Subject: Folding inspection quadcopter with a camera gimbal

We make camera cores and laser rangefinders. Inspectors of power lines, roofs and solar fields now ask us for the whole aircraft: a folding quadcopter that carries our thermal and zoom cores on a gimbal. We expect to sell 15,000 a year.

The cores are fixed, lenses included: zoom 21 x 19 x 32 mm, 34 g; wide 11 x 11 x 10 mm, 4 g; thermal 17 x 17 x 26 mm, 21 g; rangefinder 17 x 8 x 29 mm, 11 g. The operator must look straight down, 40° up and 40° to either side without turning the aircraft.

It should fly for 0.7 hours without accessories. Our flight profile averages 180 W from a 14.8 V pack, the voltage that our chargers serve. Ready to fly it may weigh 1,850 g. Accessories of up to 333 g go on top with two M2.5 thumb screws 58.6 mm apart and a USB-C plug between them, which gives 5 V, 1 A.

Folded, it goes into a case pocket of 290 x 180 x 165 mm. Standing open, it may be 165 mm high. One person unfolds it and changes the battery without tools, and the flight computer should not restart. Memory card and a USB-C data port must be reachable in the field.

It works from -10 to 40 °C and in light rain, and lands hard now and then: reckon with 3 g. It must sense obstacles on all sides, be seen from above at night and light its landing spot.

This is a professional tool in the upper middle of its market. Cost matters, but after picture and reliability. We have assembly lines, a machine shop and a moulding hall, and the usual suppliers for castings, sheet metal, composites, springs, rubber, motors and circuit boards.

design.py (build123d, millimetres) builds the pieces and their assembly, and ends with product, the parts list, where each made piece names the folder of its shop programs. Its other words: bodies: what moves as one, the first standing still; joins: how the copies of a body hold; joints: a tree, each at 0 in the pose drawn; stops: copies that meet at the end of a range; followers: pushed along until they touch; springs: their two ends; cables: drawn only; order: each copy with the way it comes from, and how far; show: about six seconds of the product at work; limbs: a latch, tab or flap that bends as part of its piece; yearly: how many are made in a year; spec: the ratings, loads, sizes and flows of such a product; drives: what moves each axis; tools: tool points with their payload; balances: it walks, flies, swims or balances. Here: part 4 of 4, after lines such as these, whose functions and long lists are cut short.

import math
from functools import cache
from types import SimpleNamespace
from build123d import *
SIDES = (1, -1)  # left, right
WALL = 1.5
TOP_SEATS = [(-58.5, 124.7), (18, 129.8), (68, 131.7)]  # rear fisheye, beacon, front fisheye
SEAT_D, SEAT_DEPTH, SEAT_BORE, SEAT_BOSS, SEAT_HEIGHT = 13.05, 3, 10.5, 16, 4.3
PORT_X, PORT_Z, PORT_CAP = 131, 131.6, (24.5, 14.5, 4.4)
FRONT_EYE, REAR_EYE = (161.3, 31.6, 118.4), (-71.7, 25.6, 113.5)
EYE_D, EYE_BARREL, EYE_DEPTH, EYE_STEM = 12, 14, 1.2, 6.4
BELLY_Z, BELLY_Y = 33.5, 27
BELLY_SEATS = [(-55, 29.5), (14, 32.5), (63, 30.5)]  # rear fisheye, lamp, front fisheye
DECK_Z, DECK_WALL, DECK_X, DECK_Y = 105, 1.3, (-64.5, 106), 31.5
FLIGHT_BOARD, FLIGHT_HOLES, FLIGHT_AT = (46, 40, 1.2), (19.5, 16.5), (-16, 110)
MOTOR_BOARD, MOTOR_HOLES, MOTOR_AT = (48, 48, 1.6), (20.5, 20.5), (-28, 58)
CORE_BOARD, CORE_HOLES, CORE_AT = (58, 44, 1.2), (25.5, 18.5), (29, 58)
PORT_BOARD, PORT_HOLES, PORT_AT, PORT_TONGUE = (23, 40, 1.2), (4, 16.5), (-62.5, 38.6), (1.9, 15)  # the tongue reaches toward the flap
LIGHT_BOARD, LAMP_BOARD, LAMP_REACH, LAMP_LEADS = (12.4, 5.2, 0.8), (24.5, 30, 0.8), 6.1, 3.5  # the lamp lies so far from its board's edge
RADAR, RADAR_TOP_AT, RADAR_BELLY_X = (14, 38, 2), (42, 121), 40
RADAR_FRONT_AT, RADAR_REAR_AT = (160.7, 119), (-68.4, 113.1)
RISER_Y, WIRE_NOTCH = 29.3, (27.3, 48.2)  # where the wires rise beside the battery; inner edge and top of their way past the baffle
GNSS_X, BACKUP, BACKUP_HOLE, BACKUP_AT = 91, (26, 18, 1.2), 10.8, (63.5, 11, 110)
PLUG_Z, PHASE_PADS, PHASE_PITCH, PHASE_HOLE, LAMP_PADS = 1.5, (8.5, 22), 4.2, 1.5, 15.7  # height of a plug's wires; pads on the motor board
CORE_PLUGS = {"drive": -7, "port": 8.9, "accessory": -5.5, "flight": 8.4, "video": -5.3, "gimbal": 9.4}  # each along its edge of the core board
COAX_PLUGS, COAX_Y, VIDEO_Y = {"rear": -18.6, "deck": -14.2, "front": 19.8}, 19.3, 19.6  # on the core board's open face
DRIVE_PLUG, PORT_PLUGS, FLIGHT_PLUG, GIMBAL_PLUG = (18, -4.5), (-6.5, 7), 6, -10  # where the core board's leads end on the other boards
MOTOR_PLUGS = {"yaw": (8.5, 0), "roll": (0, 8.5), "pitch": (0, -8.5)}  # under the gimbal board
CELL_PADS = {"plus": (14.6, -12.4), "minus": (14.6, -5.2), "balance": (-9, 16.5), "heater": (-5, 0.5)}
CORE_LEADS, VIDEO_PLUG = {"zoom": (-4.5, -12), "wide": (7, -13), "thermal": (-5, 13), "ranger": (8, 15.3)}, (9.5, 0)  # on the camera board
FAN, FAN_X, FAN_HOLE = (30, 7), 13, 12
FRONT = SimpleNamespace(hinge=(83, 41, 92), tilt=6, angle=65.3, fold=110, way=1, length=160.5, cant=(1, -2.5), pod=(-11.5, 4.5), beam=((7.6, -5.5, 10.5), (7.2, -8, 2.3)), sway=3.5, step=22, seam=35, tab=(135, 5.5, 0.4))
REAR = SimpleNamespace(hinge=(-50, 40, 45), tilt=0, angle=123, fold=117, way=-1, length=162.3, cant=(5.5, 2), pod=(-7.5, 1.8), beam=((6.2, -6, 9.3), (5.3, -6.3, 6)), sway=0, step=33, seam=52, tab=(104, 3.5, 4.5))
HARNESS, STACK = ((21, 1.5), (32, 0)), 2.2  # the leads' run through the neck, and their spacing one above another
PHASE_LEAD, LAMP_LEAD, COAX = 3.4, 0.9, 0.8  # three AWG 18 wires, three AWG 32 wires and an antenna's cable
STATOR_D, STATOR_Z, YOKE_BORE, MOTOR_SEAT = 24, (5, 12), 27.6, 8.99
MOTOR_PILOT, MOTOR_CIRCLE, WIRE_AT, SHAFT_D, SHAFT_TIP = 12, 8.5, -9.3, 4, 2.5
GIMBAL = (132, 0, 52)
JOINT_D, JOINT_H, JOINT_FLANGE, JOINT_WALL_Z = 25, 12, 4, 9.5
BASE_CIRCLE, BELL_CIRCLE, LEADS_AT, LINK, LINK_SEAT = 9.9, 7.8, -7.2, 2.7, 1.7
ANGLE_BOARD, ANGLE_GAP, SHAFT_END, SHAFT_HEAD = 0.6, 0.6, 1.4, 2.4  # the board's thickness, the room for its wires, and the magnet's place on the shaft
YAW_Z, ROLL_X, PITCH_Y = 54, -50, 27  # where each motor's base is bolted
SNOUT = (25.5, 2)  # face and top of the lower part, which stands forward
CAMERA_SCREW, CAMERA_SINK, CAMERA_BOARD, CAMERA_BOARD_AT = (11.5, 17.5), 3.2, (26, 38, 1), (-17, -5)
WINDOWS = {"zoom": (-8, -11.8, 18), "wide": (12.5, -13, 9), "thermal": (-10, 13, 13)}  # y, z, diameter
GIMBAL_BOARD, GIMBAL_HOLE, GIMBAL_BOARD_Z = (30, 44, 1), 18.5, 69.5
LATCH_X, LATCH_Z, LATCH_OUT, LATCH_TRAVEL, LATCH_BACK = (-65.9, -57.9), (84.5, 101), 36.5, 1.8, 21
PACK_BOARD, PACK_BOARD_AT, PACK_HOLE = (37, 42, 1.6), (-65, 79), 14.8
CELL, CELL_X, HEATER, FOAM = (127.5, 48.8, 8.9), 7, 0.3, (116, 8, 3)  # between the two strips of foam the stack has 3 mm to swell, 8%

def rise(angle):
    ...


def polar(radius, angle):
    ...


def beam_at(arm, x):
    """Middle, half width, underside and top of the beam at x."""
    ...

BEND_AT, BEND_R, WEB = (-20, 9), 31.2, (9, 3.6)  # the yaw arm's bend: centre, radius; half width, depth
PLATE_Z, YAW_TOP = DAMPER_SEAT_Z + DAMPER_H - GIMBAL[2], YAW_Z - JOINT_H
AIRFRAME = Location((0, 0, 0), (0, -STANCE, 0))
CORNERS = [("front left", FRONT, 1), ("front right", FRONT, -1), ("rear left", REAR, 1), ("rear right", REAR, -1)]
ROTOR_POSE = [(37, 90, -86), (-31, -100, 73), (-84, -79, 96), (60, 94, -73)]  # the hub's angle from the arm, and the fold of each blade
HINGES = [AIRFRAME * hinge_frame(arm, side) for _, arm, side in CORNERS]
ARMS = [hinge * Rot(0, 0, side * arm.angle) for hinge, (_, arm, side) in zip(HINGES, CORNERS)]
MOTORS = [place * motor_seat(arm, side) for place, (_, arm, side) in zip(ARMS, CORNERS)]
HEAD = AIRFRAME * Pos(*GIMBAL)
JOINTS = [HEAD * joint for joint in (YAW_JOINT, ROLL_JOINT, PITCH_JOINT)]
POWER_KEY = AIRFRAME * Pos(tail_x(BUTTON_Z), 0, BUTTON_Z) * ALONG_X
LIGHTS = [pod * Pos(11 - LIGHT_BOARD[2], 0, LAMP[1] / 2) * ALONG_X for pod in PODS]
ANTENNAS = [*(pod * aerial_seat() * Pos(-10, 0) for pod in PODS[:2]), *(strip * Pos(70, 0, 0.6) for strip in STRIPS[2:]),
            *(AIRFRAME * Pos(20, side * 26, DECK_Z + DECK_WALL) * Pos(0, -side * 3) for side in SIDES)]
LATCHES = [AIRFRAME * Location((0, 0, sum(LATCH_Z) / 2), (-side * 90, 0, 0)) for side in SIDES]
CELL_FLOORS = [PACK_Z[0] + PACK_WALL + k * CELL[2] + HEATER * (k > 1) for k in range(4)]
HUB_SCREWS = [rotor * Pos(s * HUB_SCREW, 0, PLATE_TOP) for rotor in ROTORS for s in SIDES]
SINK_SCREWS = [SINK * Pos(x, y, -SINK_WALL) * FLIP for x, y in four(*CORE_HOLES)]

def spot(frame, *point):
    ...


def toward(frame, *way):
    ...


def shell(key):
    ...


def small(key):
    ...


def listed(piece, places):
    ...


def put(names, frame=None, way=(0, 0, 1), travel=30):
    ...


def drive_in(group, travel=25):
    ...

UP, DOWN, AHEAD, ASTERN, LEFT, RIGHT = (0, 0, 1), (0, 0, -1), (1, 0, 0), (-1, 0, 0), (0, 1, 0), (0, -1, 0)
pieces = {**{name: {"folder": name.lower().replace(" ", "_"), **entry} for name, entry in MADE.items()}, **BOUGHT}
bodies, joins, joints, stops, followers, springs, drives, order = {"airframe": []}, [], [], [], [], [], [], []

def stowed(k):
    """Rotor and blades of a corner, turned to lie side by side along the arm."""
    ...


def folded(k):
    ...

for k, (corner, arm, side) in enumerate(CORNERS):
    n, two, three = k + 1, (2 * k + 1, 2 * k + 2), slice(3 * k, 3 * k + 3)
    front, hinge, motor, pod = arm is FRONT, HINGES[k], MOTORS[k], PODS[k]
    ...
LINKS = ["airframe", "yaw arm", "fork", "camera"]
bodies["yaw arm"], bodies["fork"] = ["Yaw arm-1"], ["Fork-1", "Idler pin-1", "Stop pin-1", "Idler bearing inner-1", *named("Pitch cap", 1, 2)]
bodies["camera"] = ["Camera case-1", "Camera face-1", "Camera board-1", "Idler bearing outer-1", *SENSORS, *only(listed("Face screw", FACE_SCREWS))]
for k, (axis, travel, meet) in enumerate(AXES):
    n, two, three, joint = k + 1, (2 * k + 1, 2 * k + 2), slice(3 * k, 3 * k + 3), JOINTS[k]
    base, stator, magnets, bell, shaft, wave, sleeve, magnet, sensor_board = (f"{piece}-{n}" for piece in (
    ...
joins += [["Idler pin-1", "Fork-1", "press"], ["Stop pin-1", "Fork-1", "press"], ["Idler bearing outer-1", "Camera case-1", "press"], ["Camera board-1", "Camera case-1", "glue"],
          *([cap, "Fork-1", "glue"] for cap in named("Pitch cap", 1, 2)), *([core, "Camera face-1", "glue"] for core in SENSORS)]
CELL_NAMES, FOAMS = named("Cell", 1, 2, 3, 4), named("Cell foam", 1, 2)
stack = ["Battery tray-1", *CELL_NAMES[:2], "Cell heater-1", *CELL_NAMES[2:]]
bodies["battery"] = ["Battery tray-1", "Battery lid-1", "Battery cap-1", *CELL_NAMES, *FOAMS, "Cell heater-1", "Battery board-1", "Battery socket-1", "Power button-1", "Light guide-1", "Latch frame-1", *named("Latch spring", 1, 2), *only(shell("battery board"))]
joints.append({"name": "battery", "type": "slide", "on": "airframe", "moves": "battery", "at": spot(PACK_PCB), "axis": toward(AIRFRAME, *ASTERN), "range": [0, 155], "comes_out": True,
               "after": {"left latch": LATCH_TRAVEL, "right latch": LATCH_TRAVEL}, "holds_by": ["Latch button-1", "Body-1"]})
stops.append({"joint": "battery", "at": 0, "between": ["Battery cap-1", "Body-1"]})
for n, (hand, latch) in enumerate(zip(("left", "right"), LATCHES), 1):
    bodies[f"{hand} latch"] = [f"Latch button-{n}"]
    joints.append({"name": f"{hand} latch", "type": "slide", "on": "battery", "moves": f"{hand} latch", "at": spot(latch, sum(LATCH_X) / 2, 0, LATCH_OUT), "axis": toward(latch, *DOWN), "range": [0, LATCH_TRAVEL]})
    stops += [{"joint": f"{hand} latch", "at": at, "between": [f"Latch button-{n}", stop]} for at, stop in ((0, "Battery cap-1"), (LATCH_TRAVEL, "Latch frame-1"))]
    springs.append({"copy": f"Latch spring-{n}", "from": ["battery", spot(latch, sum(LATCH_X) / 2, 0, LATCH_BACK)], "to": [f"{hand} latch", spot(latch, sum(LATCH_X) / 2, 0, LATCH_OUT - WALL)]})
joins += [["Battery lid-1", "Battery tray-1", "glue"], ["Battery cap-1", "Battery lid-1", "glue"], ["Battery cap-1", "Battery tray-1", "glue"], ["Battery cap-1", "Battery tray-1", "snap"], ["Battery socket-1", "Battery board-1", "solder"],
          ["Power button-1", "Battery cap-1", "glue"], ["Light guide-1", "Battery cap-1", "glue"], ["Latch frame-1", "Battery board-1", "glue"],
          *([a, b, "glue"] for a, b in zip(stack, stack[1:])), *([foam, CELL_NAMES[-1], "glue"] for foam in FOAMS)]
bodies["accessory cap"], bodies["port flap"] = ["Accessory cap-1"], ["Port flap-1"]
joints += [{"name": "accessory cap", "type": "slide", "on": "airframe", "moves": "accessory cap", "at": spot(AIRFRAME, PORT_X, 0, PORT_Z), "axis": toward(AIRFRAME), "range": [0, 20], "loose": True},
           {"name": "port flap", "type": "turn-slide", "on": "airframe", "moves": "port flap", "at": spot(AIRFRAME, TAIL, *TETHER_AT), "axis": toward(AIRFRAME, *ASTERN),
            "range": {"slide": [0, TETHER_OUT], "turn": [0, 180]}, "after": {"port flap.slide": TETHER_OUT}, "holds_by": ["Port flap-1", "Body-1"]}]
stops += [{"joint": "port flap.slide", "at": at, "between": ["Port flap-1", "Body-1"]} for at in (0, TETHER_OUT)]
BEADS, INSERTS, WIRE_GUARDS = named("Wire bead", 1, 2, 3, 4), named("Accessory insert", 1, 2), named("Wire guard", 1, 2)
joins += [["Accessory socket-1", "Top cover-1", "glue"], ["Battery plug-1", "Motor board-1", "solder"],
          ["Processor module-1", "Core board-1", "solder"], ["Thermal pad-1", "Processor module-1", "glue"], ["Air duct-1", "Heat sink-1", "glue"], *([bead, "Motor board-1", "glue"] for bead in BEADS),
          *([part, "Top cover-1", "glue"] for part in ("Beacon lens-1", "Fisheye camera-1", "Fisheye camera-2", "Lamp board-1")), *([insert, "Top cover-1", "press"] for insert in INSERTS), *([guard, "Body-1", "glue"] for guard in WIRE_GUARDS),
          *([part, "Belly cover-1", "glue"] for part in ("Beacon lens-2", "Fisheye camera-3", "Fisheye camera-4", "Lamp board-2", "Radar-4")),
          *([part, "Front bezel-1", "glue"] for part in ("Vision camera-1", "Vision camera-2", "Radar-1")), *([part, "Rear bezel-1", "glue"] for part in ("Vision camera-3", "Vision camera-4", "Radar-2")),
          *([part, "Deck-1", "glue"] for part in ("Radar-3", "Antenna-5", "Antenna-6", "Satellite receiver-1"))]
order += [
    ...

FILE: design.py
    {"group": "top", "steps": [put("Top cover-1"), put(INSERTS, AIRFRAME), put(["Beacon lens-1", "Fisheye camera-1", "Fisheye camera-2", "Accessory socket-1"], AIRFRAME), put("Lamp board-1", AIRFRAME, DOWN), put("Accessory cap-1", AIRFRAME),
                               put("@deck", AIRFRAME, DOWN), *drive_in(shell("deck"))]},
    {"group": "pack board", "steps": [put("Battery board-1"), put(["Battery socket-1", "Latch frame-1"], AIRFRAME, AHEAD)]},
    *({"group": f"latch {n}", "steps": [put(f"Latch button-{n}"), put(f"Latch spring-{n}", latch, DOWN)]} for n, latch in enumerate(LATCHES, 1)),
    {"group": "pack cap", "steps": [put("Battery cap-1"), put(["Power button-1", "Light guide-1"], AIRFRAME, AHEAD),
                                    *({"put": [f"@latch {n}"], "path": [toward(latch, 0, 0, -7), toward(AIRFRAME, 30, 0, 0)]} for n, latch in enumerate(LATCHES, 1)),
                                    put("@pack board", AIRFRAME, AHEAD), *drive_in(shell("battery board"))]},
    {"group": "battery", "steps": [put("Battery tray-1"), *(put(layer, AIRFRAME, UP, 45) for layer in stack[1:]), put(FOAMS, AIRFRAME), put("Battery lid-1", AIRFRAME), put("@pack cap", AIRFRAME, ASTERN)]},
]


def arms_in(*corners):
    return [put(f"@{CORNERS[k][0]} arm", ARMS[k], AHEAD, 40) for k in corners]


def pinned(*corners):
    return [step for k in corners for step in (put(f"@{CORNERS[k][0]} detent", HINGES[k], DOWN, 26), *drive_in(shell("hinge")[2 * k:2 * k + 2]), put(f"Hinge pad-{k + 1}", HINGES[k], DOWN, 10))]


# The belly stays open until the leads of arms, gimbal and top hang through the floor and are plugged into the core board from below
aircraft = [
    put("Body-1"),
    {"put": ["@motor board"], "path": [toward(AIRFRAME, 0, 0, -1.5), toward(AIRFRAME, 9, 0, 0), toward(AIRFRAME, 0, 0, -40)]}, *drive_in(shell("motor board"), 35),
    put("@core board", AIRFRAME, DOWN), put("@cooler", AIRFRAME, DOWN), *drive_in(listed("Sink screw", SINK_SCREWS)), *arms_in(0, 1), *pinned(0, 1),
    put("@mount", AIRFRAME), put("@gimbal", AIRFRAME, DOWN, 80), *drive_in(small("base")[:3]), put("Gimbal board-1", AIRFRAME), *drive_in(small("board")), put("@nose", AIRFRAME), *drive_in(shell("front bezel")),
    *({"put": [guard], "path": [toward(AIRFRAME, 0, -3 * side, 0), toward(AIRFRAME, 0, 0, 60)]} for guard, side in zip(WIRE_GUARDS, SIDES)),
    put("@top", AIRFRAME, UP, 40), *drive_in(shell("side") + shell("nose")),
    *arms_in(2, 3), {"put": BEADS, "in_place": "poured"}, put("@belly", AIRFRAME, DOWN), *drive_in(shell("belly")), *pinned(2, 3), put("Port flap-1", AIRFRAME, ASTERN),
]
for k, (corner, _, _) in enumerate(CORNERS):
    aircraft += [put(f"@{corner} propeller", MOTORS[k]), *drive_in(listed("Hub screw", HUB_SCREWS)[2 * k:2 * k + 2])]
# In use the battery is pushed into the aircraft, and its hooks' ramps press the buttons in
order += [{"group": "aircraft", "steps": aircraft}, put("@battery"),
          {**put("@aircraft", AIRFRAME, AHEAD, 160), "aside": {f"Latch button-{n}": toward(latch, 0, 0, -LATCH_TRAVEL) for n, latch in enumerate(LATCHES, 1)}}]


def on(body, frame, *corners):
    """Corners of a cable on a body; a fourth number is the least radius of the bend there."""
    return [(body, (frame * Pos(*corner[:3])).position, sum(corner[3:])) for corner in corners]


def inside(*corners):
    return on("airframe", AIRFRAME, *corners)


def lay(d, corners, finish="black rubber"):
    """A cable along straight runs from corner to corner, bent round each at the radius that it bears."""
    ways = [(b[1] - a[1]).normalized() for a, b in zip(corners, corners[1:])]
    through = [(*corners[0][:2], ways[0])]
    for (body, corner, radius), come, go in zip(corners[1:], ways, ways[1:]):
        reach = max(max(3.1 * d, radius) * rise(come.get_angle(go) / 2), 0.4)
        through += [(body, corner - come * reach, come), (body, corner + go * reach, go)]
    through.append((*corners[-1][:2], ways[-1]))
    cables.append({"d": d, "finish": finish, "through": [[body, [round(v, 2) for v in at], [round(v, 3) for v in way]] for body, at, way in through]})


# 14.8 V, 75 A peak: four cells -> AWG 12 stubs -> battery board (cell monitor, 3 x 30 A fuses, switching FETs, power button) -> 80 A blade connector -> motor board.
#   Rotor motors, 18 A peak each: one three-phase bridge each on the motor board, commutated from the back EMF, through three AWG 18 wires. They brake electrically.
#   The power button wakes the pack and opens its FETs again. The controller's stop command blocks the bridges, and reaches the pack over the two middle blades,
#   which also bring it charge, cell voltages and temperature; the core board measures the rail itself. The cell heater has a 2 A fuse of its own.
#   The pack switches its minus, so each data line has a pass transistor that shuts it off while the aircraft's ground floats.
# 14.8 V, 4 A: motor board (4 A fuse) -> core board, where two branches have their own fuses, so that neither can take the flight controller down:
#   2 A -> gimbal board, whose three drivers feed the yaw, roll and pitch motors (0.5 A rated, 1 A peak) by way of their angle boards;
#   0.5 A -> video cable -> camera board.
# 5 V, 3 A: converter on the core board -> processor and radio module (six antennas on coax), blower, belly lamp (0.35 A), flight board -> beacon (0.35 A).
#   The backup supply, on the flight board's plug, holds this rail up for the 8 s of a battery swap.
# 5 V, 1 A: switched converter and resettable fuse on the core board -> accessory socket, with CC lines and a USB pair of its own.
# 5 V, 1 A: converter on the motor board -> the four arm lights, each set by its motor's controller.
# 3.3 V, 0.6 A a board: regulators on the motor, core, flight, gimbal and camera boards -> controllers, inertial sensors, Hall angle sensors, port board, cameras, radars, satellite receiver.
# Video: zoom and wide camera on MIPI lanes and the thermal camera on USB, all in the video cable; each of the eight vision cameras on a USB pair of its own to the processor.
# A cable is drawn as one bundle, which holds the cores of its plug or its row of pads
cables = []
CORE_Z, CORE_REAR, CORE_FRONT, CORE_SIDE = CORE_AT[1] - CORE_BOARD[2] - PLUG_Z, CORE_AT[0] - CORE_BOARD[0] / 2, CORE_AT[0] + CORE_BOARD[0] / 2, CORE_BOARD[1] / 2
FLIGHT_Z, FLIGHT_REAR, FLIGHT_FRONT = FLIGHT_AT[1] + FLIGHT_BOARD[2] + PLUG_Z, FLIGHT_AT[0] - FLIGHT_BOARD[0] / 2, FLIGHT_AT[0] + FLIGHT_BOARD[0] / 2
NOSE_Z, NOSE_REAR, NOSE_FRONT = GIMBAL[2] + GIMBAL_BOARD_Z + GIMBAL_BOARD[2] + PLUG_Z, GIMBAL[0] - GIMBAL_BOARD[0] / 2, GIMBAL[0] + GIMBAL_BOARD[0] / 2
PAD_Z, PORT_Z_IN, DECK_TOP = MOTOR_AT[1] - MOTOR_BOARD[2], PORT_AT[1] + PORT_BOARD[2] + PLUG_Z, DECK_Z + DECK_WALL
PLUG_X = {name: CORE_AT[0] + x for name, x in (CORE_PLUGS | COAX_PLUGS).items()}
RISERS, BAY_LANE, WINDOW_LANE = {"deck": 32.7, "side": 34.3, "arm": 43}, 44.3, 92.8  # x behind the wire guard; heights of a front arm's motor leads
INSIDE_BEND = 3.1 * PHASE_LEAD - STACK  # of a thin lead that follows the motor leads round a corner

for k, (corner, arm, s) in enumerate(CORNERS):
    body, front, length = f"{corner} arm", arm is FRONT, arm.length
    lane, low = (-5.3, BAY_LANE) if front else (-3.9, REAR.hinge[2])

    def from_bay(level):
        """Out of the fuselage, round the hinge and into the beam; lamp lead, motor leads and coax lie one above another."""
        dz = level * STACK
        bay = inside((RISERS["arm"] - dz, s * RISER_Y, WINDOW_LANE + dz, INSIDE_BEND), (67.8, s * RISER_Y, WINDOW_LANE + dz, INSIDE_BEND)) if front else on("airframe", ARMS[k], (-9, -s * 9.8, dz, INSIDE_BEND))
        return bay + on(body, ARMS[k], (5 + 2 * front, s * arm.way * 9.7, dz, INSIDE_BEND), *((x, s * arm.way * y, dz) for x, y in HARNESS))

    def from_pad(x, dz):
        y, z = s * PHASE_PADS[1], low + dz
        forward = [(-5.3, y, z), (4, s * RISER_Y, z), (RISERS["arm"] - dz, s * RISER_Y, z, INSIDE_BEND)]
        return inside((MOTOR_AT[0] + arm.way * x, y, PAD_Z), (MOTOR_AT[0] + arm.way * x, y, z), *forward * front)

    x = PLUG_X["front" if front else "rear"]
    aft = [(x, s * 25, CORE_Z), (x, s * 25, 47.6), (x - 1.8, s * 30.4, 47.6), (1, s * 30.4, 47.6), (-17, s * 30.4, 47.6), (-30.5, s * 28, low - STACK)]
    coax = inside((x, s * COAX_Y, CORE_Z), *([(RISERS["arm"] + STACK, s * RISER_Y, CORE_Z)] if front else aft))
    duct = s * beam_at(arm, length - 24)[0]
    lay(PHASE_LEAD, from_pad(PHASE_PADS[0], 0) + from_bay(0) + on(body, ARMS[k], (length - 26, duct, lane)) + on(body, MOTORS[k], (WIRE_AT + 0.3, 0, lane - arm.pod[1] - 1.1 * (not front)), (WIRE_AT + 0.3, 0, STATOR_Z[0] - 1)))
    lay(LAMP_LEAD, from_pad(LAMP_PADS, STACK) + from_bay(1) + on(body, ARMS[k], (length - 26, duct + s * 1.6, lane + 1.8), (length - 12, duct + s * 2.55, lane)) + on(body, LIGHTS[k], (0, 0, -6), (0, 0, 0)))
    into_leg = on(body, ARMS[k], (length - 26, duct + s * 1.7, lane - 1.5), (length - 14, duct + s * 1.7, lane - 1.5), (length + 2, 0, lane - 2.6)) * front
    lay(COAX, coax + from_bay(-1) + into_leg + on(body, ANTENNAS[k], (-13, 0, 1.2)), "grey rubber")

# Up from the core board's sides, behind the wire guards
for s in SIDES:
    x, y = PLUG_X["deck"], s * RISER_Y
    lay(COAX, inside((x, s * COAX_Y, CORE_Z), (x, s * 25, CORE_Z), (x + 4, y, 59), (RISERS["deck"], y, 59), (RISERS["deck"], y, 109.5), (RISERS["deck"] - 2, s * 23, DECK_TOP + 1.2)), "grey rubber")
x = PLUG_X["flight"]
lay(1.8, inside((x, CORE_SIDE, CORE_Z), (x, RISER_Y, CORE_Z), (x, RISER_Y, FLIGHT_Z), (28, 19.5, FLIGHT_Z), (12, 27, FLIGHT_Z), (FLIGHT_AT[0] + FLIGHT_PLUG, 27, FLIGHT_Z), (FLIGHT_AT[0] + FLIGHT_PLUG, FLIGHT_BOARD[1] / 2, FLIGHT_Z)))
x = PLUG_X["accessory"]
lay(1.4, inside((x, CORE_SIDE, CORE_Z), (x, RISER_Y, CORE_Z), (RISERS["side"], RISER_Y, CORE_Z), (RISERS["side"], RISER_Y, 118), (45, 21.8, 121), (92, 21.8, 121), (112, 0, PORT_Z - 3.6), (PORT_X - 4.5, 0, PORT_Z - 3.6)))
x = PLUG_X["gimbal"]
lay(1.8, inside((x, -CORE_SIDE, CORE_Z), (x, -RISER_Y, CORE_Z), (x, -RISER_Y, 99), (78, -RISER_Y, 99), (97, -27, 106), (106, GIMBAL_PLUG - 3, NOSE_Z), (NOSE_REAR, GIMBAL_PLUG, NOSE_Z)))

# Flat leads between the boards under the floor
x, y = MOTOR_AT[0] + DRIVE_PLUG[0], -CORE_PLUGS["drive"]
lay(1, inside((x, -DRIVE_PLUG[1], PAD_Z - 3), (x, -DRIVE_PLUG[1], 47), (CORE_REAR - 3.3, y, 47), (CORE_REAR - 3.3, y, CORE_Z), (CORE_REAR, y, CORE_Z)), "red rubber")
port, y = PORT_AT[0] + PORT_BOARD[0] / 2, -CORE_PLUGS["port"]
lay(1, inside((CORE_REAR, y, CORE_Z), (CORE_REAR - 3.3, y, CORE_Z), (CORE_REAR - 3.3, y, PORT_Z_IN), (port + 6, PORT_PLUGS[0], PORT_Z_IN), (port, PORT_PLUGS[0], PORT_Z_IN)))
lay(0.8, inside((port, PORT_PLUGS[1], PORT_Z_IN), (-44, PORT_PLUGS[1], PORT_Z_IN), (-44, 0, 36.8), (BELLY_SEATS[0][0] + 5, 0, 36.8)))
for y, rest in ((0, [(BELLY_SEATS[2][0], 0, BELLY_SEATS[2][1] + 8)]), (2, [(63, 2, 48), (CORE_AT[0] + FAN_X + FAN[0] / 2, 2, 48)]), (-2, [(63, -6, 40.5), (RADAR_BELLY_X + 4, -6, BELLY_Z + WALL + RADAR[2] + 0.4)]),
                (4, [(63, 8, 40), (30, 8, 40), (BELLY_SEATS[1][0] + LAMP_LEADS, 5, BELLY_SEATS[1][1] + SEAT_HEIGHT + LAMP_BOARD[2] + 0.4)])):
    lay(0.8, inside((CORE_FRONT, y, CORE_Z), (BELLY_SEATS[2][0], y, CORE_Z), *rest))

# Over the deck and in the nose
for s in SIDES:
    x, y, z = REAR_EYE
    lay(0.8, inside((FLIGHT_REAR, s * 3, FLIGHT_Z), (-47, s * 3, FLIGHT_Z), (-57, s * y, z), (x + 8, s * y, z)))
    x, y, z = FRONT_EYE
    lay(0.8, inside((NOSE_FRONT, s * 3, NOSE_Z), (x - 6, s * 3, NOSE_Z - 1.5), (x - 6, s * (y - EYE_STEM / 2), z)))
(rear_x, rear_z), (beacon_x, beacon_z), (front_x, front_z) = TOP_SEATS
lay(0.8, inside((FLIGHT_REAR, 1, FLIGHT_Z), (rear_x, 1, FLIGHT_Z), (rear_x, 1, rear_z - 8)))
lay(0.8, inside((FLIGHT_REAR, -1, FLIGHT_Z), (RADAR_REAR_AT[0] + RADAR[2], -1, FLIGHT_Z)))
for y, rest in ((1, [(beacon_x + LAMP_LEADS, 1, FLIGHT_Z + 2), (beacon_x + LAMP_LEADS, 5, beacon_z - SEAT_HEIGHT - LAMP_BOARD[2])]), (-1, [(RADAR_TOP_AT[0], -1, FLIGHT_Z), (RADAR_TOP_AT[0], -1, RADAR_TOP_AT[1])]),
                (-2.5, [(front_x, -2.5, FLIGHT_Z), (front_x, -2.5, front_z - 8)]), (-4, [(GNSS_X - 13.5, -5, DECK_TOP + 2)])):
    lay(0.8, inside((FLIGHT_FRONT, y, FLIGHT_Z), *rest))
for y, finish in ((2.5, "red rubber"), (3.6, "black rubber")):
    lay(1, inside((FLIGHT_FRONT, y, FLIGHT_Z), (BACKUP_AT[0] - BACKUP[0] / 2 + 2, y + 2, BACKUP_AT[2] + BACKUP[2] + 0.5)), finish)
lay(0.8, inside((NOSE_FRONT, 0, NOSE_Z), (RADAR_FRONT_AT[0] - RADAR[2], 0, NOSE_Z - 1)))

# The gimbal. A motor's lead is seven AWG 32 wires of 0.39; each half of the video cable is 13 micro-coax wires of 0.24. All four pass the yaw shaft, three the roll shaft and two the pitch shaft
MOTOR_LEAD, VIDEO_LEAD, LANE = 1.2, 1.1, 0.62
PLUG_LEVEL = GIMBAL_BOARD_Z - 1
for k, joint in enumerate(JOINTS):
    lay(0.8, on(LINKS[k], joint, (LEADS_AT, 0, ANGLE_GAP + ANGLE_BOARD), (LEADS_AT, 0, 4.3)), "copper")
lay(MOTOR_LEAD, on("airframe", HEAD, (MOTOR_PLUGS["yaw"][0] - 1.5, 0, PLUG_LEVEL), (2.7, 0, PLUG_LEVEL), (3.6, 0, YAW_Z - ANGLE_GAP)))


def down_yaw_arm(x, y, lane):
    """From the yaw shaft, where the lead lies at x and y, round the arm's channel to behind the roll motor. The leads fan out and lie side by side, above the camera's corners."""
    z, fan = YAW_TOP - LINK_SEAT - 1, y + 3 * (lane - y)
    bend = [(BEND_AT[0] + u, lane, BEND_AT[1] + v) for u, v in (polar(BEND_R - 0.6, angle) for angle in range(105, 166, 15))]
    return on("airframe", HEAD, (x, y, PLUG_LEVEL - 0.6), (x, y, YAW_Z)) + on("yaw arm", HEAD, (x, y, z), (-4.2, fan, z), (-14, lane, z), *bend, (ROLL_X - 1.1, lane, 12.5))


def along_fork(lane):
    """Through the roll shaft and along the fork's groove to behind the pitch motor."""
    floor, shaft = ROLL_X + JOINT_H + LINK_SEAT + 0.9, on("yaw arm", HEAD, (ROLL_X - 1.1, lane, 0), (ROLL_X + 3.8, lane, 0))
    return shaft + on("fork", HEAD, (ROLL_X + 6.5, lane * 0.7 - 0.3, lane * 0.7), (ROLL_X + 9.2, -0.6, lane), (floor, -0.6, lane), (floor, 26, lane, 7.4), (-19, 26.2, lane), (-11, PITCH_Y + 1.2, lane))


for axis, y, lane in (("roll", LANE, 3 * LANE), ("pitch", -LANE, -3 * LANE)):
    run = on("airframe", HEAD, (2 * LANE, MOTOR_PLUGS[axis][1] * 0.75, PLUG_LEVEL - 0.6)) + down_yaw_arm(2 * LANE, y, lane)
    lay(MOTOR_LEAD, run + (on("yaw arm", HEAD, (ROLL_X - 1.1, lane + 0.15, 7), (ROLL_X, lane + 0.2, 4.5)) if axis == "roll" else along_fork(-2 * LANE) + on("fork", HEAD, (-5, PITCH_Y, -2 * LANE))))
for s in SIDES:
    v, y = s * LANE, -RISER_Y
    x, riser = PLUG_X["video"] - 2 * v, RISERS["side"] + LANE + v
    run = inside((x, -VIDEO_Y, CORE_Z), (x, y, CORE_Z - v), (riser, y, CORE_Z - v), (riser, y, 102 - v), (66, y, 102 - v), (80, y + 0.7 + v * 0.7, 102 - v * 0.7), (94 - v * 0.4, -24 + v, 105),
                 (108 - v * 0.8, -17 + v * 0.7, 113), (110 - v, v, GIMBAL[2] + PLUG_LEVEL - 0.6))
    run += down_yaw_arm(0, v, v) + along_fork(LANE + v) + on("fork", HEAD, (0, PITCH_Y + 1.2, v), (0, PITCH_Y - 4.5, v))
    lay(VIDEO_LEAD, run + on("camera", HEAD, (0, CAMERA_BOARD_AT[1] + VIDEO_PLUG[0] + 2, v), (CAMERA_BOARD_AT[0] + CAMERA_BOARD[2] + 1.5, CAMERA_BOARD_AT[1] + VIDEO_PLUG[0], v)), "grey rubber")
for (y, z), (x, y_core) in zip(CORE_LEADS.values(), ((-7.1, -8), (14.9, 9), (-5.1, -10), (-8.1, 4))):
    lay(0.8, on("camera", HEAD, (CAMERA_BOARD_AT[0] + CAMERA_BOARD[2] + 1, CAMERA_BOARD_AT[1] + y, z), (x, y_core, z)), "#c8781e plastic")

# In the pack: AWG 12 stubs to the tabs of the two lowest cells, and three links that chain the cells from the lowest over the third and fourth to the second
CELL_END, CELL_Z = CELL_X - CELL[0] / 2, [z + CELL[2] / 2 for z in CELL_FLOORS]
for pad, d, finish in (("plus", 4.4, "red rubber"), ("minus", 4.4, "black rubber"), ("balance", 1.2, "white rubber"), ("heater", 1.6, "yellow rubber")):
    y, z = -CELL_PADS[pad][0], PACK_BOARD_AT[1] + CELL_PADS[pad][1]
    lay(d, on("battery", AIRFRAME, (PACK_BOARD_AT[0], y, z), (CELL_END, y, CELL_FLOORS[2] if pad == "heater" else z)), finish)
for y, first, second in ((17, 0, 2), (-14, 2, 3), (12, 3, 1)):
    lay(0.3, on("battery", AIRFRAME, (CELL_END - 0.15, y, CELL_Z[first]), (CELL_END - 0.15, y, CELL_Z[second])), "copper")

SPIN = {f"{corner} rotor": -1 if k in (0, 3) else 1 for k, (corner, _, _) in enumerate(CORNERS)}
SPREAD = {f"{corner} blade {j}": -pose[j] for (corner, _, _), pose in zip(CORNERS, ROTOR_POSE) for j in (1, 2)}
STOW = {name: turn + SPIN.get(name, 0) * 2160 for k in range(4) for name, turn in stowed(k).items()}


def flying(turns, yaw, roll, pitch):
    return {"move": {**{name: way * 360 * turns for name, way in SPIN.items()}, "gimbal yaw": yaw, "gimbal roll": roll, "gimbal pitch": pitch}, "seconds": 1, "steady": True}


product = {
    "name": "Folding thermal inspection quadcopter",
    "yearly": 15000,
    "pieces": pieces, "bodies": bodies, "joins": joins, "joints": joints, "stops": stops, "followers": followers, "springs": springs, "drives": drives, "cables": cables, "order": order,
    # The power button's middle moves straight in on its membrane
    "limbs": [{"name": "power button", "of": "Power button-1", "box": [[-5, -5, -1], [5, 5, 7]], "at": spot(POWER_KEY, 0, -5, 1), "axis": toward(POWER_KEY, 1, 0, 0), "range": [0, 5]}],
    "balances": True,
    "tools": [{"on": "Camera face-1", "at": spot(HEAD, SNOUT[0], *WINDOWS["zoom"][:2]), "payload_kg": 0}, {"on": "Top cover-1", "at": spot(AIRFRAME, PORT_X, 0, PORT_Z), "payload_kg": 0.333}],
    "show": [{"move": SPREAD, "seconds": 0.7}, flying(2, 40, 0, 45), flying(4, -40, 20, 90), flying(6, 0, -20, -20), {"move": {**STOW, "gimbal roll": 0, "gimbal pitch": 0}, "seconds": 0.8},
             {"move": {**folded(2), **folded(3)}, "seconds": 0.8}, {"move": {**folded(0), **folded(1)}, "seconds": 0.8}],
    "spec": {"size": [None, None, 147], "grams": 1666, "volts": 14.8, "watts": 180, "run_hours": 0.7, "hot": {"Cell heater-1": 35}},
}
